**Background**

Chip makers test every die while the wafer is still whole. A separate tester measures; it needs a machine that brings each die to the needles of a probe card. Test floors want an automatic wafer prober that works through a full cassette unattended. It is a premium machine: accuracy and uptime come before price. We expect to build 150 a year.

**Goals**

- Take 200 mm wafers from an open 25-slot cassette (SEMI E1, 6.35 mm pitch) and return them to it; likewise 150 mm wafers from theirs (4.76 mm pitch).
- Reach every die of a 200 mm wafer, and land within ±5 µm.
- Correct a wafer that lies up to 4° askew.
- Withstand 600 N of needle force on any die. Set contact height in steps of 6 µm or less.
- Probe three 5 mm dies a second, not counting test time.
- Let the operator take out one wafer for inspection while the cassette stays inside.
- Give the tester an electrical contact to the wafer's back, insulated from the machine.

**Constraints**

- Space with covers shut and screen stowed: 1.2 m deep, 1.4 m wide, 2.1 m high, over everything that stands out. Mass up to 500 kg.
- The cassette's seat for loading is 750 to 1000 mm above the floor.
- The tester docks from above, through a contact ring 210 mm across. Cards are round, 241.3 mm across and 3.2 mm thick. Rectangular cards of 114 x 255 mm must also fit, without the ring.
- Supplies: one 115 V, 15 A outlet, air at 5.5 bar, and house vacuum.
- Indoors, 18 to 28 °C, on an ordinary factory floor with some vibration.
- Opening any cover by hand that gives access to the wafer's path must cut power to the motors.

## Design

**What the needles ask for**

The card stands still and the wafer moves, so the 600 N can act up to 100 mm from the chuck's centre. The chuck must travel at least ±100 mm about the card, and also reach the loader. What counts is the distance between needle and die, so the parts between them must form a short, stiff loop.

**Main choices**

| Question | Chosen | Alternative, and why it loses |
|---|---|---|
| What carries card and stage | A separate iron base on rubber | The cabinet frame: doors and covers would then load the measuring loop |
| XY motion | Planar stepper on an air film | Two stacked screw axes: they hold position more stiffly, but add the errors of two rail pairs |
| Finding the slot | The cassette rises and falls | A lifting robot: 152 mm of stroke or more, carrying its turn and reach instead of a 2 kg cassette |
| Access to card and chuck | Hinged top plate | A lift-off plate: too heavy for one person |

**A loop that ignores the cabinet**

Platen, posts and top plate all stand on the base. About 230 kg (estimate) rests on four isolators of 620 N/mm: √(2,480,000/230)/2π = 16.5 Hz. That isolates only above about 23 Hz, and near 16.5 Hz the rubber amplifies, so the floor must be checked, and softer or damped isolators chosen if an ordinary one shifts the die too far under its needle. Well below that, card and chuck move together.

**Moving on 15 µm of air**

The forcer is 180 mm square and holds four motor units. Their magnets pull it down with an estimated 2950 N. With the needles' 600 N and the stage's own 130 N, the film needs 3680/180² = 0.11 N/mm² on average. Needles 100 mm off centre add up to 6 x 60,000 x √2/180³ = 0.09 at a corner: 0.2 in all, of the air supply's 0.55.

The teeth are 0.508 mm wide at a pitch of 1.016 mm. Milling their crossed grooves over 450 x 750 mm means about 660 m of half-millimetre slot per machine. An etched sheet, filled and lapped, is therefore bought and bonded to a flat platen.

A full step is 0.254 mm; 256 microsteps bring it to 1 µm. There is no position scale. With an estimated 100 N per axis, each newton of drag shifts the chuck by 1.016/(2π x 100) = 1.6 µm. So the cables and hoses run in two energy chains, carried by a trolley with its own rail, which the forcer tows by a rod. The drag of towing remains and must be measured.

**Contact and release**

A size 17 stepper drives a ball screw of 2 mm lead through a 2:1 belt. One full step is 2/(200 x 2) = 5 µm. Pressing with 600 N takes 600 x 2/(2π x 0.9 x 2) = 106 N mm of the motor's 320. Contact comes at 11.3 mm of the 12.7 mm stroke, which leaves 1.4 mm for overtravel.

A crossed roller bearing carries the chuck. A linear actuator on an 80 mm arm turns it ±5°. The chuck is gold-plated aluminium on a 6 mm alumina disc, with PEEK bushes round its screws, so the tester's lead reaches the chuck's top and the wafer on it, but not the stage below.

**From slot to chuck**

The slots need 24 x 6.35 = 152 mm of lift. The elevator has 225 mm, because it also raises the seat to 859 mm for loading. A brake holds it, since a ball screw can run back.

The blade is 2 mm thick and leaves 6.35 - 0.725 - 2 = 3.6 mm free between two 200 mm wafers, and about 2 mm between 150 mm ones. Under a wafer's 0.52 N it sags 0.52 x 130³/(3 x 370,000 x 19) = 0.05 mm. Aluminium would sag five times as much.

A prealigner finds the wafer's centre and notch. Three pins then lift the wafer 17 mm off the chuck, 6 mm clear of the blade. The inspection drawer runs out 355 mm, which brings the whole wafer out in front of its opening.

**Opening above the card**

The plate's weight gives 124 N m about its hinge (estimate) and the gas springs 112 (about 650 N each when pressed in, at 86 mm), so 12/0.75 = 16 N at the front edge lifts it. The needles would lift it too: 600 x 0.378 = 227 N m. Two M8 screws therefore lock the front. Four set screws in the ring level the card to the chuck.

**Materials and processes at 150 a year**

| Pieces | Material | Process, and what it asks of the shape |
|---|---|---|
| Frame | S235 tube, 3 mm wall | Sawn, drilled, welded; shims take up the panels' play |
| Panels, doors | DC01, 1.5 mm | Laser and brake; reliefs at the corners |
| Hood, lid, console, tray | Polyurethane | Cast; 4 mm walls on the hood, rounded edges, metal inserts in hood and console |
| Base | Grey iron | Sand cast, milled; 14 mm skin, 10 mm ribs, draft |
| Platen | S235, 23 mm | Stress relieved, milled, ground, lapped |
| Most of stage, loader and top plate | 6061-T6 | Milled; the ring is turned first |
| Guide shafts | 100Cr6 | Turned, hardened, ground, with relief for the wheel |
| Blade, chuck insulator | Alumina | Pressed, fired, ground; the insulator's holes stay wide, as fired |

Injection moulds for covers up to 1165 mm long would be spread over too few machines.

**Bought parts and assembly**

All motors except the stage's own, rails, ball screws, bearings, gas springs, valves, power supplies, computer, cameras, monitor and contact ring are bought.

1. Weld and coat the frame; fit feet, floor, isolators, probe door and two upper panels.
2. Build the base with platen and posts, and lower it in.
3. Fit elevator, robot and prealigner.
4. Set the stage on the platen; fit drawer and bridge.
5. Pin on the top plate.
6. Fit electrics and computer, then hood, monitor arm, console and the other doors and panels. Cables go in as their places become reachable.
7. Map the platen, level the card, teach the transfers and test the interlocks.

**Check against the brief**

| Target | Verdict |
|---|---|
| Cassette and both wafer sizes | Met for 200 mm: 225 mm of lift for 152. To be tested for 150 mm: the seat has steps for smaller cassettes, and a screw shuts off the chuck's outer groove |
| Every die | Met: 120 mm on the shortest side, 100 needed |
| ±5 µm | To be tested: 3 N of drag uses it up; if towing takes more, the stage needs a position scale |
| 18 to 28 °C | Missed unless corrected: over 100 mm the steel teeth outgrow the wafer by 100 x 10 x (0.012 - 0.0026) = 9 µm. The controller must rescale its steps by the wafer camera, and find the needles again by the other |
| 4° askew | Met: 5° |
| 600 N on any die | To be tested: the drive holds it, but the loop gives |
| Height step 6 µm | Met: 5 µm |
| Three dies a second | To be tested: 5 mm takes 2√(0.005/7.7) = 0.05 s at 13 kg (estimate), two 0.5 mm Z moves at least 0.05 s; settling is unknown |
| One wafer out | Met, by the drawer |
| Insulated back contact | Met by layout; leakage to be tested |
| Space | Met: about 1.06 x 1.27 x 1.88 m, with the mains cord |
| 500 kg | To be weighed: estimate 420 kg |
| Loading height | Met: 859 mm |
| Contact ring and cards | Met: the holder has a pocket for each card |
| 115 V, 15 A | To be tested: estimate 900/115 = 8 A |
| Air and house vacuum | Not shown: each has its port, but the flow needed is still to be worked out |
| Covers cut motor power | Met, through one channel |

Weak spots:

- **Give under load.** Taken as a beam between its seats, with only the 192 mm of width that the ring's hole and the window beside it leave, the top plate bows 600 x 688³/(48 x 69,000 x 250,000) = 0.24 mm. At an edge die the chuck also tilts, by an amount still to be measured. The 1.4 mm of spare stroke covers the bow, but overtravel must be set under load. The tilt, which also moves the die sideways, must be worked out from film, guides and bearing before release.
- **Interlock.** This single channel isn't a rated safety circuit. It cuts the motors; the two small air slides are stopped only by the controller. Before release, every guard must cut off the motors and the slides' air through two monitored channels. That need is missed: the model still has the single channel, which leaves the slides' air on. Still to be worked out are two contacts at every guard, a safety relay that compares them, a second contactor, and a valve that vents the slides but keeps the stage's air film. The slides' return springs still move them once when their air goes, and that stroke must be made harmless too.
- **Stage force and film.** Both rest on calculation until the first stage is measured.

design.py (build123d, millimetres) builds the pieces and their assembly, and ends with product, the parts list, where each made piece names the folder of its shop programs. Its other words: bodies: what moves as one, the first standing still; joins: how the copies of a body hold; joints: a tree, each at 0 in the pose drawn; stops: copies that meet at the end of a range; loops: pins that close a linkage; couples: gears, screws, belts and cables; springs: their two ends; order: each copy with the way it comes from, and how far; show: about six seconds of the product at work; yearly: how many are made in a year; spec: the ratings, loads, sizes and flows of such a product; drives: what moves each axis; tools: tool points with their payload; harnesses: wires and cables with their ends, holds and runs, cut to length. Part 1 of 12:

FILE: design.py
"""Automatic prober for 200 mm wafers.

x runs from the console to the rear, y from the loader side to the far side. Each module lists its sizes, then
where its pieces stand (..._AT), then its screws, then its pieces. One list of screws places the screws and
drills every piece that they join.
"""
import math
from collections import namedtuple

from build123d import *


# ---------------------------------------------------------------- main sizes

DEPTH, WIDTH = 890, 1160
SKIRT_Z = 66  # lower edge of the cabinet
WAIST_Z = 588  # top of the rails behind the band
BAND_Z, BAND_TOP = 561, 590
UPPER_X = 126  # front of all that stands behind the console
SILL_Z = 880  # hood and bay lid stand on it
CHAMBER_Z = 868  # top of the covers round the probe chamber
HOOD_L, HOOD_W, HOOD_H = 762, 292, 230
LOADER_Y = HOOD_W / 2
PROBE_X, PROBE_Y = 498, 880  # middle of the probe card
TOP_PLATE_Z, TOP_PLATE_T = 870, 25
PLATEN_Z = 660
WAFER_D, WAFER_T = 200, 0.725  # SEMI M1
SHEET, SHEET_MID, SHEET_THICK = 1.52, 2.28, 3.04
PLATE_5, PLATE_6, PLATE_10, PLATE_13 = 4.76, 6.35, 9.53, 12.7
TUBE, TUBE_WIDE, TUBE_WALL, TUBE_R = 25.4, 50.8, 3, 4
CAST_WALL = 4  # polyurethane covers
BOARD_T = 1.6
TIGHT = 0.02  # off the bore for a pressed pin or bush
SNUG = 0.008  # for the rings of ball bearings: k5 and N7
SLIP = 0.03  # on the bore that a locating dowel enters

# ---------------------------------------------------------------- features

CUT, KEEP = Mode.SUBTRACT, Mode.INTERSECT
UP, DOWN, PX, NX, PY, NY = (0, 0, 1), (0, 0, -1), (1, 0, 0), (-1, 0, 0), (0, 1, 0), (0, -1, 0)
ABOVE, BELOW = (Align.CENTER, Align.CENTER, Align.MIN), (Align.CENTER, Align.CENTER, Align.MAX)
MACHINE, FLIP = Location(), Rot(180, 0, 0)


def about(size, middle=0):
    """Both ends of a size that lies evenly about a middle."""
    return middle - size / 2, middle + size / 2


def grid(xs, ys, zs=None):
    """Every combination of the coordinates; each is a number or several."""
    xs, ys, zs = [v if hasattr(v, "__iter__") else [v] for v in (xs, ys, zs)]
    return [(x, y) if z is None else (x, y, z) for x in xs for y in ys for z in zs]


def polar(radius, angle, *z):
    return (radius * math.cos(math.radians(angle)), radius * math.sin(math.radians(angle)), *z)


def circle_of(radius, count, start, *z):
    return [polar(radius, start + k * 360 / count, *z) for k in range(count)]


def facing(point, way):
    """A place at the point with its z along the way, and its y upward if the way is level."""
    return Plane(point, Vector(UP).cross(Vector(way)) if way[:2] != (0, 0) else PX, way).location


def spot(at, x=0, y=0, z=0):
    return [round(v, 4) for v in (at * Pos(x, y, z)).position]


def heading(at, way=UP):
    return [round(v, 6) for v in (at * Pos(*way)).position - at.position]


def outline(corners):
    """A polygon; a corner with a third number is rounded by it."""
    with BuildSketch() as sketch:
        Polygon(*[tuple(c[:2]) for c in corners], align=None)
        for u, v, radius in (c for c in corners if len(c) == 3):
            fillet(sketch.vertices().sort_by_distance((u, v, 0))[0], radius)
    return sketch.sketch


def pad(sketch, span, axis="Z", mode=Mode.ADD, on=MACHINE):
    """Extrudes a sketch over a span of the axis. Its u and v are x, y for Z; y, z for X; x, z for Y."""
    start = {"X": Plane.YZ.offset(min(span)), "Y": Plane.XZ.offset(-max(span)), "Z": Plane.XY.offset(min(span))}[axis]
    plane = Plane(on * start.location)
    extrude(plane * sketch, amount=abs(span[1] - span[0]), dir=plane.z_dir, mode=mode)


def prism(corners, span, axis="Z", mode=Mode.ADD, on=MACHINE):
    pad(outline(corners), span, axis, mode, on)


def slab(u, v, span, at=((0, 0),), r=0, axis="Z", mode=Mode.ADD, on=MACHINE):
    """Rectangles u by v about the points, with corner radius r, extruded over the span."""
    with BuildSketch() as sketch:
        with Locations(*at):
            RectangleRounded(u, v, r) if r else Rectangle(u, v)
    pad(sketch.sketch, span, axis, mode, on)


def block(x, y, z, r=0, axis="Z", mode=Mode.ADD, on=MACHINE):
    """A box between limits, its edges along the axis rounded by r."""
    u, v, span = {"X": (y, z, x), "Y": (x, z, y), "Z": (x, y, z)}[axis]
    slab(abs(u[1] - u[0]), abs(v[1] - v[0]), span, [(sum(u) / 2, sum(v) / 2)], r, axis, mode, on)


def disc(d, span, at=((0, 0),), axis="Z", mode=Mode.ADD, on=MACHINE):
    with BuildSketch() as sketch:
        with Locations(*at):
            Circle(d / 2)
    pad(sketch.sketch, span, axis, mode, on)


def bore(d, span, at=((0, 0),), axis="Z", on=MACHINE):
    disc(d, span, at, axis, CUT, on)


def turned(profile, mode=Mode.ADD):
    """Revolves corners (radius, z) about z."""
    revolve(Plane.XZ * outline(profile), Axis.Z, mode=mode)


def offset_line(points, t):
    """The line that runs t to the left of the points."""
    ways = [(Vector(b) - Vector(a)).normalized() for a, b in zip(points, points[1:])]
    lefts = [Vector(-w.Y, w.X) for w in ways]
    pairs = zip([lefts[0], *lefts], [*lefts, lefts[-1]])
    return [tuple(Vector(p) + (a + b) * (t / (1 + a.dot(b))))[:2] for p, (a, b) in zip(points, pairs)]


def folded(points, t, r=0):
    """Section of bent sheet: the metal lies t to the left of the points; inside radius r, or one thickness."""
    r = r or abs(t)
    near, far = list(points), offset_line(points, t)
    for k in range(1, len(points) - 1):
        a, b, c = map(Vector, points[k - 1:k + 2])
        outside = (b - a).cross(c - b).Z * t > 0
        near[k], far[k] = (*near[k], r + abs(t) * outside), (*far[k], r + abs(t) * (not outside))
    return near + far[::-1]


def pan(w, h, sides, ends, t=SHEET, short=0):
    """A sheet w by h on z = 0, flanged toward +z: sides are the depths at -x and +x, ends at -y and +y (0: none).
    The flanges meet edge to edge over a relief at each corner; the side flanges stop short of the +y edge by short."""
    x = [s * (w / 2 - 2 * t * bool(depth)) for s, depth in zip((-1, 1), sides)]
    y = [s * (h / 2 - 2 * t * bool(depth)) for s, depth in zip((-1, 1), ends)]
    block(x, y, (0, t))
    for half, depths, (low, high), others, axis in ((w / 2, sides, (y[0], y[1] - short), ends, "Y"), (h / 2, ends, x, sides, "X")):
        before, behind = [t * bool(depth) for depth in others]
        for s, depth in zip((-1, 1), depths):
            if depth:
                prism(folded([(s * (half - 3 * t), 0), (s * half, 0), (s * half, depth)], s * t), (low + before, high - behind), axis)
                prism(grid((s * half, s * (half - t)), 3 * t) + grid((s * (half - t), s * half), depth), (low - 0.85 * before, high + 0.85 * behind), axis)
                if short and axis == "Y":
                    slab(2 * t, t, (0, t), [(s * (half - 2 * t), high + t / 2)], mode=CUT)


def arc_groove(wide, radius, middle, turn, span, on=MACHINE):
    """An arc in which a stop pin at the angle middle would let the piece turn through a range."""
    with BuildSketch() as sketch:
        with BuildLine(mode=Mode.PRIVATE):
            path = CenterArc((0, 0), radius, middle - turn[1], turn[1] - turn[0])
        SlotArc(path, wide)
    pad(sketch.sketch, span, mode=CUT, on=on)


# ---------------------------------------------------------------- screws and other standard parts

PITCH = {2: 0.4, 2.5: 0.45, 3: 0.5, 4: 0.7, 5: 0.8, 6: 1, 8: 1.25, 10: 1.5, 16: 2}
CLEARANCE = {2: 2.4, 2.5: 2.9, 2.9: 3.4, 3: 3.4, 4: 4.5, 5: 5.5, 6: 6.6, 8: 9, 10: 11}
COUNTERBORE = {2: 4.4, 2.5: 5.5, 3: 6.5, 4: 8, 5: 10, 6: 11, 8: 15, 10: 18}
CAP_HEAD = {2: (3.8, 1.5), 2.5: (4.5, 2), 3: (5.5, 2.5), 4: (7, 3), 5: (8.5, 4), 6: (10, 5), 8: (13, 6), 10: (16, 8)}  # across, key
BUTTON_HEAD = {3: (5.7, 2), 4: (7.6, 2.5), 5: (9.5, 3), 6: (10.5, 4)}  # across, key
PAN_HEAD = {2.9: (5.5, 2.4), 4: (8, 3.1)}  # across, high
SHOULDER = {5: (6, 5, 10, 4.5, 3), 6: (8, 12, 13, 5.5, 4), 8: (10, 12, 16, 7, 5)}  # by thread: shoulder across and long, head across and high, key
WASHER_D, WASHER_T, TOOTHED_T = {3: 7, 4: 9, 5: 15, 6: 12}, {3: 0.5, 4: 0.8, 5: 1.2, 6: 1.6}, 0.8  # those of M5 are the wide ones
RIVET_NUT = {4: (6, 4.5, 9.5), 5: (7, 5, 11)}  # by thread: hole, and where the thread begins and ends once it is set
WELD_NUT_D, WELD_NUT_L = 9, 8
LOCATOR_D, LOCATOR_H, LOCATOR_CONE, LOCATOR_STUD = 6, 18, 5, 6  # a locating pin with a cone tip, on a stud M3

FITTING_L, SUPPLY_HOSE = 10, 6
SOCKET_SIZE = {"C13": (24.5, 16.5, 17), "D-sub 9": (17, 8.4, 6), "D-sub 25": (39, 8.4, 6), "USB-A": (12.5, 5.1, 12), "RJ45": (11.8, 8.4, 13), "D-sub 15": (25.3, 8.4, 6), "barrel": (6, 6, 9.5)}

Screws = namedtuple("Screws", "kind d length sink places copies")
PLACES = {}  # every copy of each small standard part


def each(name, count):
    return [f"{name}-{k + 1}" for k in range(count)]


def named(*things):
    """The copies meant by names, screw patterns and lists of them; a name without a number is its first copy."""
    found = []
    for thing in things:
        if isinstance(thing, str):
            found.append(thing if thing.rpartition("-")[2].isdigit() else f"{thing}-1")
        else:
            found += thing.copies if isinstance(thing, Screws) else named(*thing)
    return found


def scatter(name, places, reach=10):
    """Adds copies of a small part; each comes in along its own -z, from reach away."""
    known = PLACES.setdefault(name, [])
    copies = [f"{name}-{len(known) + k + 1}" for k in range(len(places))]
    known.extend(places)
    return Screws(name.split()[0], 0, reach, 0, places, copies)


def screws(name, on, points, way=UP, sink=0):
    """Screws whose heads bear at the points of a place and look along the way, counterbored sink deep."""
    d, length = map(float, name.split()[-1].lstrip("M").split("x"))
    return scatter(name, [on * facing(p, way) for p in points], length)._replace(d=d, sink=sink)


def behind(name, pattern, grip):
    """A nut on each screw of a pattern, grip behind its head."""
    return scatter(name, [at * Pos(0, 0, -grip) * FLIP for at in pattern.places])


def beneath(name, pattern, thick):
    """A washer, or a nut in a tube's wall, so far under each head or nut of a pattern."""
    return scatter(name, [at * Pos(0, 0, -thick) for at in pattern.places], pattern.length)._replace(d=pattern.d)


def local(part, at, places, reach):
    """Those of the places that lie within reach of a piece, in its own frame; at is where its copies stand."""
    box = part.bounding_box()
    found = [copy.inverse() * p for copy in (at if isinstance(at, list) else [at]) for p in places]
    near = [p for p in found if all(lo - reach < v < hi + reach for v, lo, hi in zip(p.position, box.min, box.max))]
    return list({tuple(round(v, 2) + 0 for v in (*p.position, *heading(p))): p for p in near}.values())


def clear(piece, at, *patterns, d=None):
    """Clearance holes, with their counterbores or countersinks."""
    for s in patterns:
        with Locations(*local(piece.part, at, s.places, s.length + 5)):
            if s.kind == "Shoulder":
                Cylinder((d or SHOULDER[s.d][0] + 0.2) / 2, SHOULDER[s.d][1], align=ABOVE, mode=CUT)
                continue
            Cylinder((d or CLEARANCE[s.d]) / 2, s.length, align=BELOW, mode=CUT)
            if s.kind == "Countersunk":
                Cone(s.d / 2, 1.12 * s.d, 0.62 * s.d, align=BELOW, mode=CUT)
            if s.sink:
                Cylinder(COUNTERBORE[s.d] / 2, s.sink, align=ABOVE, mode=CUT)


def tap(piece, at, *patterns, further=0):
    """Tapped holes: the thread ends 1.5 pitches past the tip, or further."""
    for s in patterns:
        pitch = PITCH[s.d]
        with Locations(*local(piece.part, at, s.places, s.length + 5)):
            Cylinder(s.d / 2, s.length + 1.5 * pitch + further, align=BELOW, mode=CUT)
            Cylinder(round(s.d - pitch + 0.01, 1) / 2, s.length + 3.5 * pitch + further, align=BELOW, mode=CUT)


def spare_threads(piece, points, way, d, depth):
    """Tapped holes that stay empty: for eye bolts and fixtures."""
    tap(piece, MACHINE, Screws("Spare", d, depth, 0, [facing(p, way) for p in points], []))


def seat(piece, at, places, d, depth):
    """Plain holes that reach depth to each side of the places."""
    with Locations(*local(piece.part, at, places, depth + 1)):
        Cylinder(d / 2, 2 * depth, mode=CUT)


def dowel_holes(at, dowels, d, length):
    """Reamed holes that reach 1 past both ends of the dowels."""
    for place in dowels.places:
        bore(d, (-1, length + 1), on=at.inverse() * place)


def threads(d, points, way, depth, male=False, pitch=None):
    """Threads of a bought unit, in its own frame."""
    return [{"male": male, "d": d, "pitch": pitch or PITCH[d], "from": list(p), "to": list(Vector(p) + Vector(way) * depth)} for p in points]


def cut_threads(listed):
    for thread in listed:
        run = Vector(thread["to"]) - Vector(thread["from"])
        with Locations(Plane(tuple(thread["from"]), z_dir=run)):
            Cylinder(thread["d"] / 2, run.length, align=ABOVE, mode=CUT)


def hexagon(flats, span, mode=Mode.ADD):
    prism(circle_of(flats / math.sqrt(3), 6, 0), span, mode=mode)


def push_in(mouth, hose=4):
    """A unit's own push-in fitting; the hose leaves the mouth along its z."""
    disc(hose + 4, (-FITTING_L, 0), on=mouth)
    bore(hose, (2 - FITTING_L, 0), on=mouth)


def socket_recess(kind, mouth):
    wide, high, deep = SOCKET_SIZE[kind]
    slab(wide, high, (-deep, 0), mode=CUT, on=mouth)
    slab(wide - 4, 2, (-deep, -1), on=mouth)  # contacts


def make_screw(name):
    kind, (d, length) = name.split()[0], map(float, name.split()[-1].lstrip("M").split("x"))
    tip = min(0.12 * d, 0.6)
    shank = [(d / 2, tip - length), (d / 2 - tip, -length), (0, -length)]
    with BuildPart() as p:
        if kind == "Sems":
            disc(WASHER_D[d], (-WASHER_T[d], 0))  # its captive washer
        if kind in ("Cap", "Sems"):
            head, key = CAP_HEAD[d]
            turned([(0, d), (head / 2 - 0.09 * d, d), (head / 2, 0.9 * d), (head / 2, 0), (d / 2, 0), *shank])
            hexagon(key, (0.45 * d, d), CUT)
        elif kind == "Button":
            head, key = BUTTON_HEAD[d]
            turned([(0, 0.55 * d), (0.24 * head, 0.55 * d), (0.45 * head, 0.22 * d), (head / 2, 0.08 * d), (head / 2, 0), (d / 2, 0), *shank])
            hexagon(key, (0.22 * d, d), CUT)
        elif kind == "Countersunk":
            turned([(0, 0), (1.12 * d, 0), (d / 2, -0.62 * d), *shank])
            hexagon(BUTTON_HEAD[d][1], (-0.44 * d, 0), CUT)
        elif kind == "Shoulder":
            across, long, head, high, key = SHOULDER[d]
            turned([(0, long + high), (head / 2, long + high), (head / 2, long), (across / 2 - 0.015, long), (across / 2 - 0.015, 0), (d / 2, 0), *shank])
            hexagon(key, (long + 2, long + high), CUT)
        elif kind == "Set":
            turned([(0, 0), (d / 2, 0), *shank])
            hexagon(d / 2, (-1.95, 0), CUT)
        else:
            head, high = PAN_HEAD[d]
            turned([(0, high), (0.31 * head, high), (head / 2, 1.4), (head / 2, 0), (d / 2, 0), *shank])
            for u, v in ((d, 0.8), (0.8, d)):
                slab(u, v, (1.25, high), mode=CUT)
    return p.part


def make_nut(d, flats, high, collar=0):
    with BuildPart() as p:
        hexagon(flats, (0, high))
        if collar:
            disc(flats - 1, (high, high + collar))
        bore(d, (0, high + collar))
    return p.part


def make_ring(inside, outside, z0, z1, flange=None):
    """A washer, bush, bearing ring or insert; flange: (across, from, to)."""
    with BuildPart() as p:
        disc(outside, (z0, z1))
        if flange:
            disc(flange[0], flange[1:])
        bore(inside, (z0 - 5, z1 + 5))
    return p.part


def rivet_nut_seat(d):
    """The shank and the small countersunk head, which lies flush."""
    hole, _, long = RIVET_NUT[d]
    with BuildPart() as p:
        turned([(0, 0), (hole / 2 + 0.5, 0), (hole / 2, -0.5), (hole / 2, -long), (0, -long)])
    return p.part


def make_rivet_nut(d):
    hole, start, long = RIVET_NUT[d]
    with BuildPart() as p:
        disc(hole + 1.6, (-start, -TUBE_WALL))
        add(rivet_nut_seat(d))
        bore(d, (-long, 0))
        bore(d + 0.8, (-start, 0))
    return p.part


def make_flange_nut(d, flats, high, flange, thick):
    with BuildPart() as p:
        disc(flange, (0, thick))
        hexagon(flats, (thick, high))
        bore(d, (0, high))
    return p.part


def make_toothed_washer(d, outside):
    with BuildPart() as p:
        disc(outside, (0, TOOTHED_T))
        bore(d + 0.3, (0, TOOTHED_T))
        with PolarLocations(d / 2, d // 2 + 4):
            Box(2.6, 1.6, TOOTHED_T, align=ABOVE, mode=CUT)
    return p.part


def make_dowel(d, length):
    with BuildPart() as p:
        disc(d, (0, length))
        chamfer(p.edges().filter_by(GeomType.CIRCLE), d / 10)
    return p.part


def locating_pins(places):
    return scatter("Locating pin", places, LOCATOR_STUD)._replace(d=3)


def make_locating_pin():
    with BuildPart() as p:
        turned([(0, -LOCATOR_STUD), (1.5, -LOCATOR_STUD), (1.5, 0), (LOCATOR_D / 2, 0), (LOCATOR_D / 2, LOCATOR_H - LOCATOR_CONE), (0.6, LOCATOR_H), (0, LOCATOR_H)])
        bore(2, about(LOCATOR_D), [(0, 3)], "X")  # for a tommy bar
    return p.part


# Profile rails: rail wide, high, screw seat; block long, wide, top, underside; its holes along, across, thread, deep.
Guide = namedtuple("Guide", "wide high seat long across top under along apart thread deep")
GUIDE_12 = Guide(12, 8, 3.5, 35, 27, 13, 3, 15, 20, 3, 4.5)
GUIDE_15 = Guide(15, 15, 9.7, 61, 34, 28, 4.3, 26, 26, 4, 6)
LUBRICATOR_T = 2
PAIR_PITCH = GUIDE_12.long + LUBRICATOR_T
RAIL_END = 8  # beyond the block's travel, with a stop screw
STOP_HEAD = CAP_HEAD[3][0] / 2


def block_threads(g):
    return threads(g.thread, grid(about(g.along), about(g.apart), g.top), DOWN, g.deep)


def rail_stops(g, run):
    """Where the two stop screws stand on a rail whose first block has its middle at x = 0 and whose last goes to run."""
    return grid((-g.long / 2 - STOP_HEAD, run + g.long / 2 + STOP_HEAD), 0, g.high)


def make_rail(g, run, holes):
    with BuildPart() as p:
        block((-g.long / 2 - RAIL_END, run + g.long / 2 + RAIL_END), about(g.wide), (0, g.high))
        slab(2, 2, (-g.long, run + g.long), grid(about(g.wide), g.high - 2.5), axis="X", mode=CUT)
        bore(CLEARANCE[g.thread], (0, g.high), grid(holes, 0))
        bore(COUNTERBORE[g.thread] - 0.5, (g.seat, g.high), grid(holes, 0))
        cut_threads(threads(3, rail_stops(g, run), DOWN, 7))
    return p.part


def make_lubricator(g):
    """A plate of porous resin full of oil, caught between two blocks."""
    with BuildPart() as p:
        slab(LUBRICATOR_T, g.across - 2, (g.under, g.top - 0.5))
        slab(LUBRICATOR_T, g.wide + 0.06, (0, g.high + 0.03), mode=CUT)
    return p.part


def make_guide_block(g):
    with BuildPart() as p:
        slab(g.long, g.across, (g.under, g.top), r=1)
        slab(g.long, g.wide + 0.06, (0, g.high + 0.03), mode=CUT)
        slab(1.94, 1.94, about(g.long), grid(about(g.wide), g.high - 2.5), axis="X")
        cut_threads(block_threads(g))
    return p.part


# Stepper frames (NEMA): side, holes apart, thread, pilot, shaft. The face is on z = 0, the shaft along +z.
Stepper = namedtuple("Stepper", "side holes thread pilot shaft")
SIZE_8, SIZE_11 = Stepper(20, 16, 2, 15, 4), Stepper(28, 23, 2.5, 22, 5)
SIZE_17, SIZE_23 = Stepper(42, 31, 3, 22, 5), Stepper(56.4, 47.14, 4, 38.1, 8)
SHAFT_L = 24


def motor_holes(m, z=0):
    return grid(about(m.holes), about(m.holes), z)


def motor_threads(m):
    return threads(m.thread, motor_holes(m), DOWN, 2 * m.thread + 1)


def make_motor_case(m, length):
    with BuildPart() as p:
        slab(m.side, m.side, (-length, 0))
        chamfer(p.edges().filter_by(Axis.Z), (m.side - m.holes) / 3)
        disc(m.pilot, (0, 1.6))
        bore(m.shaft + 0.06, (2 - length, 2))
        cut_threads(motor_threads(m))
    return p.part


def make_motor_shaft(m, *steps):
    """The shaft inside the case, and what stands out of it: (diameter, up to)."""
    with BuildPart() as p:
        disc(m.shaft, (-20, 2))
        for (d, end), (_, start) in zip(steps, [(0, 2), *steps]):
            disc(d, (start, end))
    return p.part


# GT2 pulleys, by their teeth; the origin is the middle of the belt.
PULLEY_D = {20: 12.22, 40: 24.96, 80: 50.42}
PINION_Z = 19.7  # from the motor's face
PINION_SCREW_Z = -8
BELT_SET = 1.5  # a motor shifts by so much in its holes, to tension its belt


def belt_centres(teeth, length):
    """How far from the 20-tooth pinion a belt of this length holds the pulley."""
    straights, step = length - teeth - 20, 2 * (teeth - 20) / math.pi
    return round((straights + math.sqrt(straights ** 2 - 2 * step ** 2)) / 4, 1)


def make_pulley(teeth, hole, hub, listed):
    with BuildPart() as p:
        disc(PULLEY_D[teeth], about(8))  # teeth
        for z in (-4.5, 4.5):
            disc(PULLEY_D[teeth] + 3.8, about(1, z))
        disc(hub[0], hub[1:])
        bore(hole, about(60))
        cut_threads(listed)
    return p.part


def make_belt(teeth, centres):
    """Round a pulley at the origin and the 20-tooth pinion at x = centres."""
    large, small = PULLEY_D[teeth] / 2, PULLEY_D[20] / 2
    angle = math.degrees(math.acos((large - small) / centres))
    with BuildPart() as p:
        for back, mode in ((0.8, Mode.ADD), (0, CUT)):
            (ax, ay), (bx, by) = polar(large + back, angle), polar(small + back, angle)
            with BuildSketch():
                with BuildLine():
                    ThreePointArc((ax, ay), (-large - back, 0), (ax, -ay))
                    Line((ax, -ay), (centres + bx, -by))
                    ThreePointArc((centres + bx, -by), (centres + small + back, 0), (centres + bx, by))
                    Line((centres + bx, by), (ax, ay))
                make_face()
            extrude(amount=3, both=True, mode=mode)
    return p.part


PINION_THREAD = threads(3, [(8.1, 0, PINION_SCREW_Z)], NX, 7)

# Air slides, bore 10, with a return spring and a throttle: the body stands on z = 0, and the table rides on its +x side.
SLIDE_TABLE_X, SLIDE_TABLE_Z, SLIDE_HOLES = 13, 18, 12
SLIDE_THREADS = threads(4, grid(0, about(SLIDE_HOLES), 0), UP, 9)
SLIDE_PORT = facing((0, 10 + FITTING_L, 13), PY)
# A sensor in a slot of the body follows the piston's magnet, and reports both down and up.
SLIDE_SLOT, SLIDE_SLOT_D, SLIDE_SLOT_NECK, SLIDE_SLOT_Z, SLIDE_SENSOR_L = (-3, -7.4), 4, 2.4, 12, 20


def slide_sensor(at):
    return scatter("Cylinder sensor", [at * Pos(*SLIDE_SLOT, SLIDE_SLOT_Z)], 50)


def slide_height(stroke):
    return stroke + 30


def table_threads(stroke):
    holes = grid(SLIDE_TABLE_X, about(SLIDE_HOLES))
    return threads(3, [(*h, SLIDE_TABLE_Z) for h in holes], UP, 7) + threads(3, [(*h, slide_height(stroke)) for h in holes], DOWN, 7)


def make_slide_body(stroke):
    with BuildPart() as p:
        slab(17.9, 20, (0, slide_height(stroke)), r=1)
        prism([(8, -1), (10.5, -2.4), (10.5, 2.4), (8, 1)], (SLIDE_TABLE_Z, slide_height(stroke)))
        cut_threads(SLIDE_THREADS)
        bore(SLIDE_SLOT_D, (SLIDE_SLOT_Z, slide_height(stroke)), [SLIDE_SLOT])
        block(about(SLIDE_SLOT_NECK, SLIDE_SLOT[0]), (-10, SLIDE_SLOT[1]), (SLIDE_SLOT_Z, slide_height(stroke)), mode=CUT)
        push_in(SLIDE_PORT)
        disc(5, (3, 11), [(0, 4 - FITTING_L)], "Y", on=SLIDE_PORT)  # throttle screw
    return p.part


def make_cylinder_sensor():
    with BuildPart() as p:
        disc(SLIDE_SLOT_D, (0, SLIDE_SENSOR_L))
        block(about(SLIDE_SLOT_NECK), (-3, 0), (0, SLIDE_SENSOR_L))
        bore(1.6, (-3, -2), [(0, SLIDE_SENSOR_L - 3)], "Y")  # its screw wedges it in the slot
    return p.part


def make_slide_table(stroke):
    with BuildPart() as p:
        block(about(8, SLIDE_TABLE_X), about(20), (SLIDE_TABLE_Z, slide_height(stroke)))
        prism([(8, -1.04), (10.54, -2.46), (10.54, 2.46), (8, 1.04)], (0, slide_height(stroke)), mode=CUT)
        cut_threads(table_threads(stroke))
    return p.part


Sensor = namedtuple("Sensor", "body screw")
SENSOR_NOSE, SENSOR_FOOT = 19, 5  # a flat proximity sensor lies along x; its screw is at the origin
STEEL_GAP, ALLOY_GAP = 1.5, 0.5  # from its nose to what it sees; it reaches 2.5 on steel and 1.1 on aluminium
TAPE_W, TAPE_T = 8, 0.1  # shuts a vacuum groove


def sensor(on, point, nose, away):
    """A proximity sensor with its nose at the point, on a face that looks away."""
    at = on * Plane(point, nose, away).location * Pos(-SENSOR_NOSE, 0, 0)
    return Sensor(scatter("Proximity sensor", [at]), screws("Cap screw M3x10", at, [(0, 0, SENSOR_FOOT)]))


def elbow(on, point, away, outlet):
    """A push-in elbow for 4 mm hose in an M5 port."""
    return scatter("Hose elbow", [on * Plane(point, outlet, away).location], 4)._replace(d=5)


def make_proximity_sensor():
    with BuildPart() as p:
        prism([(-5, 0), (SENSOR_NOSE, 0), (SENSOR_NOSE, 8), (4, 8), (4, SENSOR_FOOT), (-5, SENSOR_FOOT)], about(8), "Y")
        bore(3.2, (0, SENSOR_FOOT))
    return p.part


def make_hose_elbow():
    with BuildPart() as p:
        disc(5, (-4, 0))
        hexagon(8, (0, 3))
        slab(9, 9, (3, 12), r=1)
        disc(8, (0, 16), [(0, 7.5)], "X")
        bore(2, (-4, 7.5))
        bore(4, (-2, 16), [(0, 7.5)], "X")
    return p.part


def make_plain_block(x, wide, z):
    with BuildPart() as p:
        block(x, about(wide), z)
    return p.part


# ---------------------------------------------------------------- frame and cabinet

HALF = TUBE / 2
REAR_X = DEPTH - TUBE  # inner face of the rear posts
BAY_X = UPPER_X + TUBE  # inner face of the upper posts
SILL_RAIL_Z = SILL_Z - TUBE
FOOT_IN, FOOT_D = 54, 70
FLOOR_Z = SKIRT_Z + PLATE_13  # underside of the bottom rails
RAIL_TOP = FLOOR_Z + TUBE_WIDE
SIDE_RAIL_Y = 18
LEG_X, LEG_Y = (215, 790), (420, 980)
LEG_TOP, SHIM_T = 552, 0.91  # the shims level the base, and make up what its isolators sink under it
ISOLATOR_D, ISOLATOR_H = 60, 40 - SHIM_T
LOADER_POST_Y, DOOR_POST_Y = 325, 622  # near faces of the posts on each side of the drawer
FLANGE, FLANGE_SCREW = 16, 10  # of panels and doors
PANEL_PLAY = WASHER_T[4]  # on each side of a panel; washers under its screws make up what the welded frame leaves
PANEL_GRIP = SHEET + PANEL_PLAY
HOOD_RAIL_Y = about(HOOD_W - TUBE - 2 * SHEET, LOADER_Y)
STRIP_W, STRIP_Z = 19, (625, 854)
ACCESS_X, ACCESS_Z = (BAY_X + STRIP_W / 2, REAR_X - STRIP_W / 2), (641, 845)  # screws of the access panel

# Tube wide, high and long, and where each copy begins.
Member = namedtuple("Member", "w h length places")
FRONT_POST = Member(TUBE, TUBE_WIDE, WAIST_Z - SKIRT_Z, [Pos(HALF, y, SKIRT_Z) for y in (TUBE, WIDTH - TUBE)])
NEAR_REAR_POST = Member(TUBE, TUBE_WIDE, SILL_Z - SKIRT_Z, [Pos(DEPTH - HALF, TUBE, SKIRT_Z)])
FAR_REAR_POST = Member(TUBE, TUBE_WIDE, TOP_PLATE_Z - 8 - SKIRT_Z, [Pos(DEPTH - HALF, WIDTH - TUBE, SKIRT_Z)])
BOTTOM_RAIL = Member(TUBE, TUBE_WIDE, REAR_X - TUBE, [facing((TUBE, y, FLOOR_Z + TUBE), PX) for y in (SIDE_RAIL_Y + HALF, WIDTH - SIDE_RAIL_Y - HALF)])
CROSS_RAIL = Member(TUBE_WIDE, TUBE_WIDE, WIDTH - 2 * (SIDE_RAIL_Y + TUBE), [facing((x, SIDE_RAIL_Y + TUBE, FLOOR_Z + TUBE), PY) for x in LEG_X])
LEG = Member(TUBE_WIDE, TUBE_WIDE, LEG_TOP - RAIL_TOP, [Pos(*p) for p in grid(LEG_X, LEG_Y, RAIL_TOP)])
NEAR_WAIST_RAIL = Member(TUBE, TUBE, REAR_X - TUBE, [facing((TUBE, HALF, WAIST_Z - HALF), PX)])
FAR_WAIST_RAIL = Member(TUBE, TUBE, REAR_X - TUBE, [facing((TUBE, WIDTH - HALF, WAIST_Z - HALF), PX)])
FRONT_WAIST_RAIL = Member(TUBE, TUBE, WIDTH - 2 * TUBE_WIDE, [facing((HALF, TUBE_WIDE, WAIST_Z - HALF), PY)])
REAR_WAIST_RAIL = Member(TUBE, TUBE, WIDTH - 2 * TUBE_WIDE, [facing((DEPTH - HALF, TUBE_WIDE, WAIST_Z - HALF), PY)])
MIDDLE_WAIST_RAIL = Member(TUBE, TUBE, WIDTH - 2 * TUBE, [facing((UPPER_X + HALF, TUBE, WAIST_Z - HALF), PY)])
DECK_RAIL = Member(TUBE, TUBE, REAR_X - BAY_X, [facing((BAY_X, HOOD_W - HALF, WAIST_Z - HALF), PX)])
NEAR_CORNER_POST = Member(TUBE, TUBE, SILL_Z - WAIST_Z, [Pos(UPPER_X + HALF, HALF, WAIST_Z)])
LOADER_POST = Member(TUBE, TUBE, SILL_Z - WAIST_Z, [Pos(UPPER_X + HALF, LOADER_POST_Y + HALF, WAIST_Z)])
DOOR_POST = Member(TUBE, TUBE, SILL_Z - WAIST_Z, [Pos(UPPER_X + HALF, DOOR_POST_Y + HALF, WAIST_Z)])
FAR_CORNER_POST = Member(TUBE, TUBE, CHAMBER_Z - WAIST_Z, [Pos(UPPER_X + HALF, WIDTH - HALF, WAIST_Z)])
REAR_BAY_POST = Member(TUBE, TUBE, SILL_RAIL_Z - WAIST_Z, [Pos(DEPTH - HALF, DOOR_POST_Y + HALF, WAIST_Z)])
REAR_SILL_RAIL = Member(TUBE, TUBE, DOOR_POST_Y + TUBE - TUBE_WIDE, [facing((DEPTH - HALF, TUBE_WIDE, SILL_Z - HALF), PY)])
FRONT_SILL_RAIL = Member(19.05, TUBE, LOADER_POST_Y - TUBE, [facing((BAY_X - 19.05 / 2, TUBE, SILL_Z - HALF), PY)])
HOOD_RAIL = Member(TUBE, TUBE, REAR_X - BAY_X, [facing((BAY_X, y, SILL_Z - HALF), PX) for y in HOOD_RAIL_Y])
DESK_RAIL_TOP, DESK_RAIL_IN = 700, 4  # it carries the console's rear edge
DESK_RAIL = Member(19.05, TUBE, WIDTH - 2 * DESK_RAIL_IN, [facing((UPPER_X - 19.05 / 2, DESK_RAIL_IN, DESK_RAIL_TOP - HALF), PY)])

FEET = grid((FOOT_IN, DEPTH - FOOT_IN), (FOOT_IN, WIDTH - FOOT_IN))
STRIP_AT = [facing((x, SHEET, sum(STRIP_Z) / 2), PY) for x in ACCESS_X]
FLOOR_PAN_AT = Pos(DEPTH / 2, WIDTH / 2, FLOOR_Z - SHEET)
INLET_X, FILTER_W, FILTER_L, FILTER_T = -330, 80, 630, 8 - SHEET  # the cooling air's way in
FILTER_FREE_T = 9  # before its frame squeezes it
FILTER_AT = FLOOR_PAN_AT * Pos(INLET_X, 0, SHEET)
FILTER_HOLES = grid(about(FILTER_W + 10), about(FILTER_L / 2))

SIDE_PANEL_H = BAND_Z - SKIRT_Z
SIDE_PANEL_AT = [facing((DEPTH / 2, y, SKIRT_Z + SIDE_PANEL_H / 2), way) for y, way in ((0, PY), (WIDTH, NY))]
BAY_MIDDLE = (BAY_X + REAR_X) / 2
ACCESS_PANEL_H = SILL_Z - 1 - BAND_TOP
ACCESS_PANEL_AT = facing((BAY_MIDDLE, 0, BAND_TOP + ACCESS_PANEL_H / 2), PY)
CHAMBER_PANEL_H = CHAMBER_Z - BAND_TOP
CHAMBER_PANEL_AT = facing((BAY_MIDDLE, WIDTH, BAND_TOP + CHAMBER_PANEL_H / 2), NY)
POD_W, POD_H, POD_OUT = 480, 184, 66
POD_AT = CHAMBER_PANEL_AT * Pos(0, 0, -POD_OUT)
LOADER_FRONT_H = 175
LOADER_FRONT_AT = facing((UPPER_X, (TUBE + LOADER_POST_Y) / 2, SILL_Z - LOADER_FRONT_H / 2), PX)
REAR_PANEL_W, REAR_UPPER_TOP = WIDTH - 36, TOP_PLATE_Z - 8
REAR_LOWER_AT = facing((DEPTH, WIDTH / 2, (SKIRT_Z + WAIST_Z) / 2), PX)
REAR_UPPER_AT = facing((DEPTH, WIDTH / 2, (BAND_TOP + REAR_UPPER_TOP) / 2), PX)
HATCH_W, HATCH_H, HATCH_LAP = 450, 200, 18  # behind the computer, which is worked and drawn out through it
HATCH_AT = facing((DEPTH + SHEET, sum(LEG_Y) / 2, RAIL_TOP - 5 + HATCH_H / 2), PX)
BAND_AT = [Pos(0, 0, BAND_Z), Pos(0, WIDTH, BAND_TOP) * FLIP]
FAN_AT = REAR_LOWER_AT * Pos(-380, -100, 0) * Rot(0, 180, 0)
FAN_SIDE, FAN_T, GUARD_WIRE = 120, 25, 1.6
FAN_HOLES = grid(about(105), about(105), 0)
FAN_THREADS = threads(4, FAN_HOLES, UP, FAN_T)
FAN_GUARD_AT = FAN_AT * Pos(0, 0, FAN_T)

PIVOT_IN, PIVOT_EDGE = 8.5, 9  # a door's pivot from its face and from its edge
NYLON_T = 1.6
DOOR_Y = (54, WIDTH / 2 - 1.5)
DOOR_Z = (SKIRT_Z + PLATE_6 + NYLON_T, WAIST_Z - TUBE - 2)
DOOR_SWING = 116
DOOR_PIVOT_Y = (DOOR_Y[0] + PIVOT_EDGE, WIDTH - DOOR_Y[0] - PIVOT_EDGE)
DOOR_AT = [facing((0, y, sum(DOOR_Z) / 2), PX) for y in (sum(DOOR_Y) / 2, WIDTH - sum(DOOR_Y) / 2)]
DOOR_LUG_AT = [Pos(PIVOT_IN, y, SKIRT_Z) for y in DOOR_PIVOT_Y]
DOOR_PULL, FLUSH_PULL, PULL_RIM = (56, 106), (98, 38), 3
DOOR_PULL_AT = [facing((0, y, 488), PX) for y in about(96, WIDTH / 2)]
DOOR_LOCK_RISE, DOOR_LOCK_TURN = 36, 90  # a key lock in each pull's pocket; its cam stands behind the waist rail
DOOR_LOCK_AT = [at * Pos(0, DOOR_LOCK_RISE, 0) for at in DOOR_PULL_AT]
CAM_Z, CAM_T, CAM_L, CAM_SQUARE = 26, 3, 50, 8
DOOR_LOCK_THREAD = threads(4, [(0, 0, CAM_Z + CAM_T - 0.2)], DOWN, 10)
STOP_AT = facing((0, 458, 497), NX)
CATCH_L, CATCH_SCREW_X, CATCH_HOLES = 62, 20, 24
CATCH_AT = [Pos(0, WIDTH / 2, WAIST_Z - TUBE) * FLIP, Pos(UPPER_X, WIDTH - TUBE, 825) * Rot(90, 0, 0),
            Pos(UPPER_X, LOADER_POST_Y + TUBE, 780) * Rot(-90, 0, 0)]  # cabinet doors, probe door, drawer

BOX_OUT, BOX_W, BOX_FACE, BOX_H, BOX_TAB = 74, 400, 56, 156, 24
BOX_AT = Pos(DEPTH + SHEET, 20 + BOX_W / 2, WAIST_Z)
BOX_SECTION = [(SHEET, -BOX_H - BOX_TAB), (SHEET, -BOX_H), (BOX_OUT, -BOX_FACE), (BOX_OUT, 0), (SHEET, 0), (SHEET, BOX_TAB)]
BOX_SLOPE = BOX_AT * facing(((SHEET + BOX_OUT) / 2, 0, -(BOX_H + BOX_FACE) / 2), (BOX_H - BOX_FACE, 0, SHEET - BOX_OUT))
BOX_BLOCK, BOX_BLOCK_X = 19.05, 54
BOX_CHEEK_AT = [BOX_AT * Pos(0, y, 0) for y in about(BOX_W - SHEET_MID)]
BOX_BLOCK_AT = [BOX_AT * Pos(BOX_BLOCK_X, y, -SHEET) * Rot(0, 0, turn) for y, turn in zip(about(BOX_W - 2 * SHEET_MID), (0, 180))]
PORT_L = 54  # a check valve in each port keeps air and vacuum when a supply drops out
PORT_AT = [BOX_SLOPE * Pos(x, 0, 0) for x in (-80, -30)]  # air and vacuum, Rc 1/8
CHUCK_JACK_AT = BOX_SLOPE * Pos(-130, 0, 0)  # the tester's lead to the wafer's back
INLET_AT = BOX_SLOPE * Pos(140, 0, 0)  # IEC 60320 C20
INLET_CUT, INLET_TABS, MAIN_SWITCH_Y = (32.4, 46.6), 10, 24  # the main switch shares the inlet's housing
INLET_CUT_AT = Pos(0, 11, 0)
# Links to the tester and the network: place, window wide and long, screws apart
LINKS = {"IEEE 488 socket": (90, 16, 40, 46.8), "Serial socket": (55, 11, 18, 25), "Network socket": (20, 15, 17, 27)}
LINK_AT = {name: BOX_SLOPE * Pos(x, 0, -SHEET) for name, (x, *_) in LINKS.items()}
LINK_THREADS = {name: threads(3, grid(0, about(apart), 0), DOWN, 5) for name, (*_, apart) in LINKS.items()}
PLUG_AT, PLUG_H = Pos(948, 105, WAIST_Z) * Rot(0, 0, 8), 20

FOOT_NUTS = scatter("Nut M16", [Pos(*foot, SKIRT_Z - 14.8) for foot in FEET], 60)
DOOR_WASHERS = scatter("Nylon washer M6", [at * Pos(0, 0, PLATE_6) for at in DOOR_LUG_AT])
DOOR_TOP_WASHERS = beneath("Nylon washer M6", DOOR_WASHERS, -NYLON_T - SHEET)
FLOOR_SCREWS = screws("Button screw M4x12", MACHINE, grid(LEG_X, (110, WIDTH / 2, WIDTH - 110), FLOOR_Z - SHEET), DOWN)
FILTER_STANDOFFS = scatter("Standoff M3x8", [FILTER_AT * Pos(*h, -SHEET) for h in FILTER_HOLES])
FILTER_SCREWS = screws("Button screw M3x6", FILTER_AT, [(*h, FILTER_T + SHEET) for h in FILTER_HOLES])
SIDE_SCREWS = [screws("Button screw M4x12", MACHINE, grid(x, (FLANGE_SCREW, WIDTH - FLANGE_SCREW), about(260, SKIRT_Z + SIDE_PANEL_H / 2)), way)
               for x, way in ((TUBE + PANEL_GRIP, PX), (REAR_X - PANEL_GRIP, NX))]
ACCESS_SCREWS = screws("Button screw M4x8", MACHINE, grid(ACCESS_X, 0, ACCESS_Z), NY)
CHAMBER_SCREWS = [screws("Button screw M4x12", MACHINE, grid(x, WIDTH - FLANGE_SCREW, (660, 820)), way) for x, way in ((BAY_X + PANEL_GRIP, PX), (REAR_X - PANEL_GRIP, NX))]
LOADER_FRONT_SCREWS = [screws("Button screw M4x12", MACHINE, grid(UPPER_X + FLANGE_SCREW, y, (730, 825)), way) for y, way in ((TUBE + PANEL_GRIP, PY), (LOADER_POST_Y - PANEL_GRIP, NY))]
SIDE_SHIMS, CHAMBER_SHIMS, LOADER_FRONT_SHIMS = ([beneath("Panel shim", s, PANEL_GRIP) for s in sides] for sides in (SIDE_SCREWS, CHAMBER_SCREWS, LOADER_FRONT_SCREWS))
REAR_LOWER_SCREWS = screws("Button screw M4x12", MACHINE, grid(DEPTH + SHEET, (32, WIDTH - 32), (100, 380)) + grid(DEPTH + SHEET, (460, WIDTH - 70), WAIST_Z - HALF), PX)
REAR_UPPER_SCREWS = screws("Button screw M4x12", MACHINE, grid(DEPTH + SHEET, (32, DOOR_POST_Y + HALF, WIDTH - 32), (640, 835)), PX)
HATCH_SCREWS = screws("Button screw M4x8", HATCH_AT, grid(about(HATCH_W + HATCH_LAP), about(HATCH_H - 40), SHEET))
HATCH_NUTS = behind("Clinch nut M4", HATCH_SCREWS, 2 * SHEET)
FAN_SCREWS = screws("Button screw M4x8", FAN_AT * Pos(0, 0, -SHEET), FAN_HOLES, DOWN)
FAN_GUARD_SCREWS = screws("Button screw M4x8", FAN_GUARD_AT * Pos(0, 0, GUARD_WIRE), FAN_HOLES)
BOX_SCREWS = [screws("Button screw M4x8", BOX_AT, grid(SHEET, about(BOX_W - 120), z), PX) for z in (-BOX_H - 15, 15)]
BOX_NUTS = [behind("Clinch nut M4", s, 2 * SHEET) for s in BOX_SCREWS]
BOX_TOP_SCREWS = [screws("Pan screw M4x10", at, [(0, 36, SHEET)]) for at in BOX_BLOCK_AT]
BOX_SIDE_SCREWS = [screws("Pan screw M4x10", at, [(0, -SHEET_MID, -BOX_BLOCK / 2)], NY) for at in BOX_BLOCK_AT]
LINK_SCREWS = screws("Button screw M3x6", BOX_SLOPE, [(x, y, 0) for x, _, _, apart in LINKS.values() for y in about(apart)])
BAY_SWITCH = sensor(MACHINE, (REAR_X, 380, SILL_Z + 10), UP, NX)
BAY_LID_PINS = locating_pins([Pos(DEPTH - HALF - 2, y, SILL_Z) for y in (310, DOOR_POST_Y + HALF)])
DOOR_FOOT_PIVOTS = screws("Shoulder screw M5x6", MACHINE, grid(PIVOT_IN, DOOR_PIVOT_Y, SKIRT_Z + PLATE_6))
DOOR_HEAD_PIVOTS = screws("Shoulder screw M5x6", MACHINE, grid(PIVOT_IN, DOOR_PIVOT_Y, WAIST_Z - TUBE), DOWN)
CATCH_SCREWS = [screws("Cap screw M3x10", at, grid(CATCH_SCREW_X, about(CATCH_HOLES), 5), sink=14) for at in CATCH_AT]
STOP_NUT = scatter("Ring nut M22", [STOP_AT * Pos(0, 0, -SHEET) * FLIP], 50)
CAM_SCREWS = [screws("Sems screw M4x8", at, [(0, 0, CAM_Z + CAM_T + WASHER_T[4])]) for at in DOOR_LOCK_AT]
PORT_NUTS = scatter("Thin nut M16", [at * Pos(0, 0, -SHEET) * FLIP for at in PORT_AT], 25)
CHUCK_JACK_NUT = scatter("Flange nut M10", [CHUCK_JACK_AT * Pos(0, 0, -SHEET) * FLIP], 15)


def tube(member):
    slab(member.w, member.h, (0, member.length), r=TUBE_R)
    slab(member.w - 2 * TUBE_WALL, member.h - 2 * TUBE_WALL, (0, member.length), r=TUBE_R - TUBE_WALL, mode=CUT)

def frame_member(member, tapped=(), through=()):
    """A length of tube with its holes, and those for the nuts in its wall; one that has none gets a vent for welding."""
    with BuildPart() as p:
        tube(member)
        sawn = len(p.faces())
        for nuts in RIVET_NUTS:
            for at in local(p.part, member.places, nuts.places, 0.1):
                add(at * rivet_nut_seat(nuts.d), mode=CUT)
        for at in local(p.part, member.places, PLACES["Weld nut M5"], 0.1):
            bore(WELD_NUT_D, (-WELD_NUT_L, 0), on=at)
        tap(p, member.places, *tapped)
        clear(p, member.places, *through)
        if len(p.faces()) == sawn:
            bore(4.5, (-member.h / 2, 0), [(0, 30)], "Y")
    return p.part


def make_front_post():
    return frame_member(FRONT_POST)


def make_near_rear_post():
    return frame_member(NEAR_REAR_POST)


def make_far_rear_post():
    return frame_member(FAR_REAR_POST)


def make_bottom_rail():
    return frame_member(BOTTOM_RAIL)


def make_cross_rail():
    return frame_member(CROSS_RAIL)


def make_leg():
    return frame_member(LEG)


def make_near_waist_rail():
    return frame_member(NEAR_WAIST_RAIL)


def make_far_waist_rail():
    return frame_member(FAR_WAIST_RAIL)


def make_front_waist_rail():
    return frame_member(FRONT_WAIST_RAIL, [CATCH_SCREWS[0]], [CONSOLE_SCREWS])


def make_rear_waist_rail():
    return frame_member(REAR_WAIST_RAIL)


def make_middle_waist_rail():
    return frame_member(MIDDLE_WAIST_RAIL)


def make_deck_rail():
    return frame_member(DECK_RAIL)


def make_near_corner_post():
    return frame_member(NEAR_CORNER_POST)


def make_loader_post():
    return frame_member(LOADER_POST, [CATCH_SCREWS[2]])


def make_door_post():
    return frame_member(DOOR_POST)


def make_far_corner_post():
    return frame_member(FAR_CORNER_POST, [CATCH_SCREWS[1]])


def make_rear_bay_post():
    return frame_member(REAR_BAY_POST)


def make_rear_sill_rail():
    return frame_member(REAR_SILL_RAIL, [BAY_SWITCH.screw, BAY_LID_PINS, SILL_PLATE_SCREWS])


def make_front_sill_rail():
    return frame_member(FRONT_SILL_RAIL)


def make_hood_rail():
    return frame_member(HOOD_RAIL, tapped=[GUIDE_BAR_SCREWS], through=[HOOD_SCREWS])


def make_desk_rail():
    return frame_member(DESK_RAIL)


def make_foot_plate():
    with BuildPart() as p:
        slab(2 * (FOOT_IN - TUBE), FOOT_D, (0, PLATE_13), r=3)
        bore(16, (0, PLATE_13))  # M16
    return p.part


def make_leg_cap():
    with BuildPart() as p:
        slab(64, 64, (0, PLATE_13), r=6)
        bore(10, (0, PLATE_13))  # M10
    return p.part


def make_door_lug():
    with BuildPart() as p:
        block((-PIVOT_IN, 14), about(2 * (DOOR_PIVOT_Y[0] - TUBE_WIDE)), (0, PLATE_6), r=2)
        tap(p, DOOR_LUG_AT, DOOR_FOOT_PIVOTS)
    return p.part


def make_panel_strip():
    with BuildPart() as p:
        slab(STRIP_W, STRIP_Z[1] - STRIP_Z[0], (0, PLATE_5))
        tap(p, STRIP_AT, ACCESS_SCREWS)
    return p.part


def make_foot():
    with BuildPart() as p:
        turned([(0, 0), (FOOT_D / 2, 0), (FOOT_D / 2, 9, 3), (26, 10), (15, 19), (0, 19)])
        hexagon(22, (19, 29))
        disc(16, (29, 105))
    return p.part


def make_levelling_shim():
    with BuildPart() as p:
        disc(ISOLATOR_D + 2, (0, SHIM_T))
        bore(CLEARANCE[10], (0, SHIM_T))
    return p.part


def make_isolator():
    r = ISOLATOR_D / 2
    with BuildPart() as p:
        turned([(0, -12), (5, -12), (5, 0), (r, 0), (r, 3), (r - 4, ISOLATOR_H / 2, 30), (r, ISOLATOR_H - 3), (r, ISOLATOR_H), (0, ISOLATOR_H)])
        bore(10, (ISOLATOR_H - 12, ISOLATOR_H))
    return p.part


def make_floor_pan():
    with BuildPart() as p:
        block((19 - DEPTH / 2, DEPTH / 2 - 3), about(WIDTH - 2 * SIDE_RAIL_Y), (0, SHEET))
        slab(184, 184, (0, SHEET), grid(about(DEPTH), about(WIDTH)), r=3, mode=CUT)  # round the foot plates
        slab(60, 6, (0, SHEET), grid(INLET_X, range(-300, 301, 25)), r=2.5, mode=CUT)  # air inlet
        clear(p, FLOOR_PAN_AT, FLOOR_SCREWS)
        seat(p, FLOOR_PAN_AT, FILTER_STANDOFFS.places, 4.2, 4)
    return p.part


def make_filter_mat():
    through = about(FILTER_FREE_T, FILTER_T / 2)
    with BuildPart() as p:
        slab(FILTER_W + 22, FILTER_L, through, r=5)
        bore(6.5, through, FILTER_HOLES)
    return p.part


def make_filter_frame():
    with BuildPart() as p:
        slab(FILTER_W + 22, FILTER_L, (0, SHEET), r=5)
        slab(FILTER_W - 16, FILTER_L / 4 - 14, (0, SHEET), grid(0, [(k - 1.5) * FILTER_L / 4 for k in range(4)]), r=5, mode=CUT)
        bore(CLEARANCE[3], (0, SHEET), FILTER_HOLES)
    return p.part


def make_side_panel():
    with BuildPart() as p:
        pan(REAR_X - TUBE - 2 * PANEL_PLAY, SIDE_PANEL_H, (FLANGE, FLANGE), (FLANGE, FLANGE))
        clear(p, SIDE_PANEL_AT, *SIDE_SCREWS)
    return p.part


def make_access_panel():
    with BuildPart() as p:
        slab(REAR_X - BAY_X - 2, ACCESS_PANEL_H, (0, SHEET), r=1.5)
        clear(p, ACCESS_PANEL_AT, ACCESS_SCREWS)
    return p.part


def make_chamber_panel():
    with BuildPart() as p:
        pan(REAR_X - BAY_X - 2 * PANEL_PLAY, CHAMBER_PANEL_H, (FLANGE, FLANGE), (FLANGE, FLANGE))
        slab(POD_W - 16, POD_H - 16, (0, SHEET), r=5, mode=CUT)
        clear(p, CHAMBER_PANEL_AT, *CHAMBER_SCREWS)
    return p.part


def make_side_pod():
    with BuildPart() as p:
        pan(POD_W, POD_H, (POD_OUT, POD_OUT), (POD_OUT, POD_OUT))
    return p.part


def make_loader_front():
    with BuildPart() as p:
        pan(LOADER_POST_Y - TUBE - 2 * PANEL_PLAY, LOADER_FRONT_H, (FLANGE, FLANGE), (FLANGE, 0), short=TUBE + 1)
        clear(p, LOADER_FRONT_AT, *LOADER_FRONT_SCREWS)
    return p.part


def make_rear_lower_panel():
    with BuildPart() as p:
        slab(REAR_PANEL_W, WAIST_Z - SKIRT_Z, (0, SHEET), r=3)
        block((-5, 5), about(BOX_W - 60), (-135, -35), r=10, axis="X", mode=CUT, on=REAR_LOWER_AT.inverse() * BOX_AT)
        slab(88, 5, (-5, 5), grid(0, range(-45, 46, 9)), r=2, mode=CUT, on=REAR_LOWER_AT.inverse() * FAN_AT)
        clear(p, REAR_LOWER_AT, REAR_LOWER_SCREWS, FAN_SCREWS)
        slab(HATCH_W, HATCH_H, (-5, 5), r=8, mode=CUT, on=REAR_LOWER_AT.inverse() * HATCH_AT)
        clear(p, REAR_LOWER_AT, BOX_SCREWS[0], HATCH_SCREWS, d=5.4)
    return p.part


def make_rear_hatch():
    with BuildPart() as p:
        slab(HATCH_W + 2 * HATCH_LAP, HATCH_H + 2 * HATCH_LAP, (0, SHEET), r=6)
        clear(p, HATCH_AT, HATCH_SCREWS)
    return p.part


def make_rear_upper_panel():
    with BuildPart() as p:
        slab(REAR_PANEL_W, REAR_UPPER_TOP - BAND_TOP, (0, SHEET), r=3)
        clear(p, REAR_UPPER_AT, REAR_UPPER_SCREWS)
        clear(p, REAR_UPPER_AT, BOX_SCREWS[1], d=5.4)
    return p.part


def make_band():
    with BuildPart() as p:
        prism(folded([(DEPTH, 16), (DEPTH, 0), (0, 0), (0, WIDTH / 2 - 0.6)], SHEET_THICK, TUBE_R), (0, BAND_TOP - BAND_Z))
    return p.part


def pull_window(size, on):
    slab(size[0] - 2 * PULL_RIM + 0.2, size[1] - 2 * PULL_RIM + 0.2, (0, SHEET), r=1, mode=CUT, on=on)


def cabinet_door(side):
    at = DOOR_AT[side]
    with BuildPart() as p:
        pan(DOOR_Y[1] - DOOR_Y[0], DOOR_Z[1] - DOOR_Z[0], (FLANGE, FLANGE), (FLANGE, FLANGE))
        pull_window(DOOR_PULL, at.inverse() * DOOR_PULL_AT[side])
        clear(p, at, DOOR_FOOT_PIVOTS, DOOR_HEAD_PIVOTS)
        if side == 0:
            seat(p, at, [STOP_AT], 22.3, 5)
    return p.part


def make_near_door():
    return cabinet_door(0)


def make_far_door():
    return cabinet_door(1)


def make_pull(w, h):
    """A moulded pocket that snaps into a window of the sheet."""
    with BuildPart() as p:
        slab(w, h, (-1.2, 0), r=3)
        slab(w - 2 * PULL_RIM, h - 2 * PULL_RIM, (0, 14), r=2)
        for s in (-1, 1):
            edge = s * (h / 2 - PULL_RIM)
            prism([(edge, SHEET), (edge + s * 0.6, SHEET), (edge, 6)], about(16), "X")
        slab(w - 2 * PULL_RIM - 3, h - 2 * PULL_RIM - 3, (-1.2, 12.5), r=1.5, mode=CUT)
    return p.part


def make_door_pull():
    lock = [(0, DOOR_LOCK_RISE)]
    with BuildPart() as p:
        add(make_pull(*DOOR_PULL))
        disc(22, (4, CAM_Z - 3), lock)
        bore(14.06, (4, CAM_Z), lock)
        bore(17.06, (4, 7), lock)
    return p.part
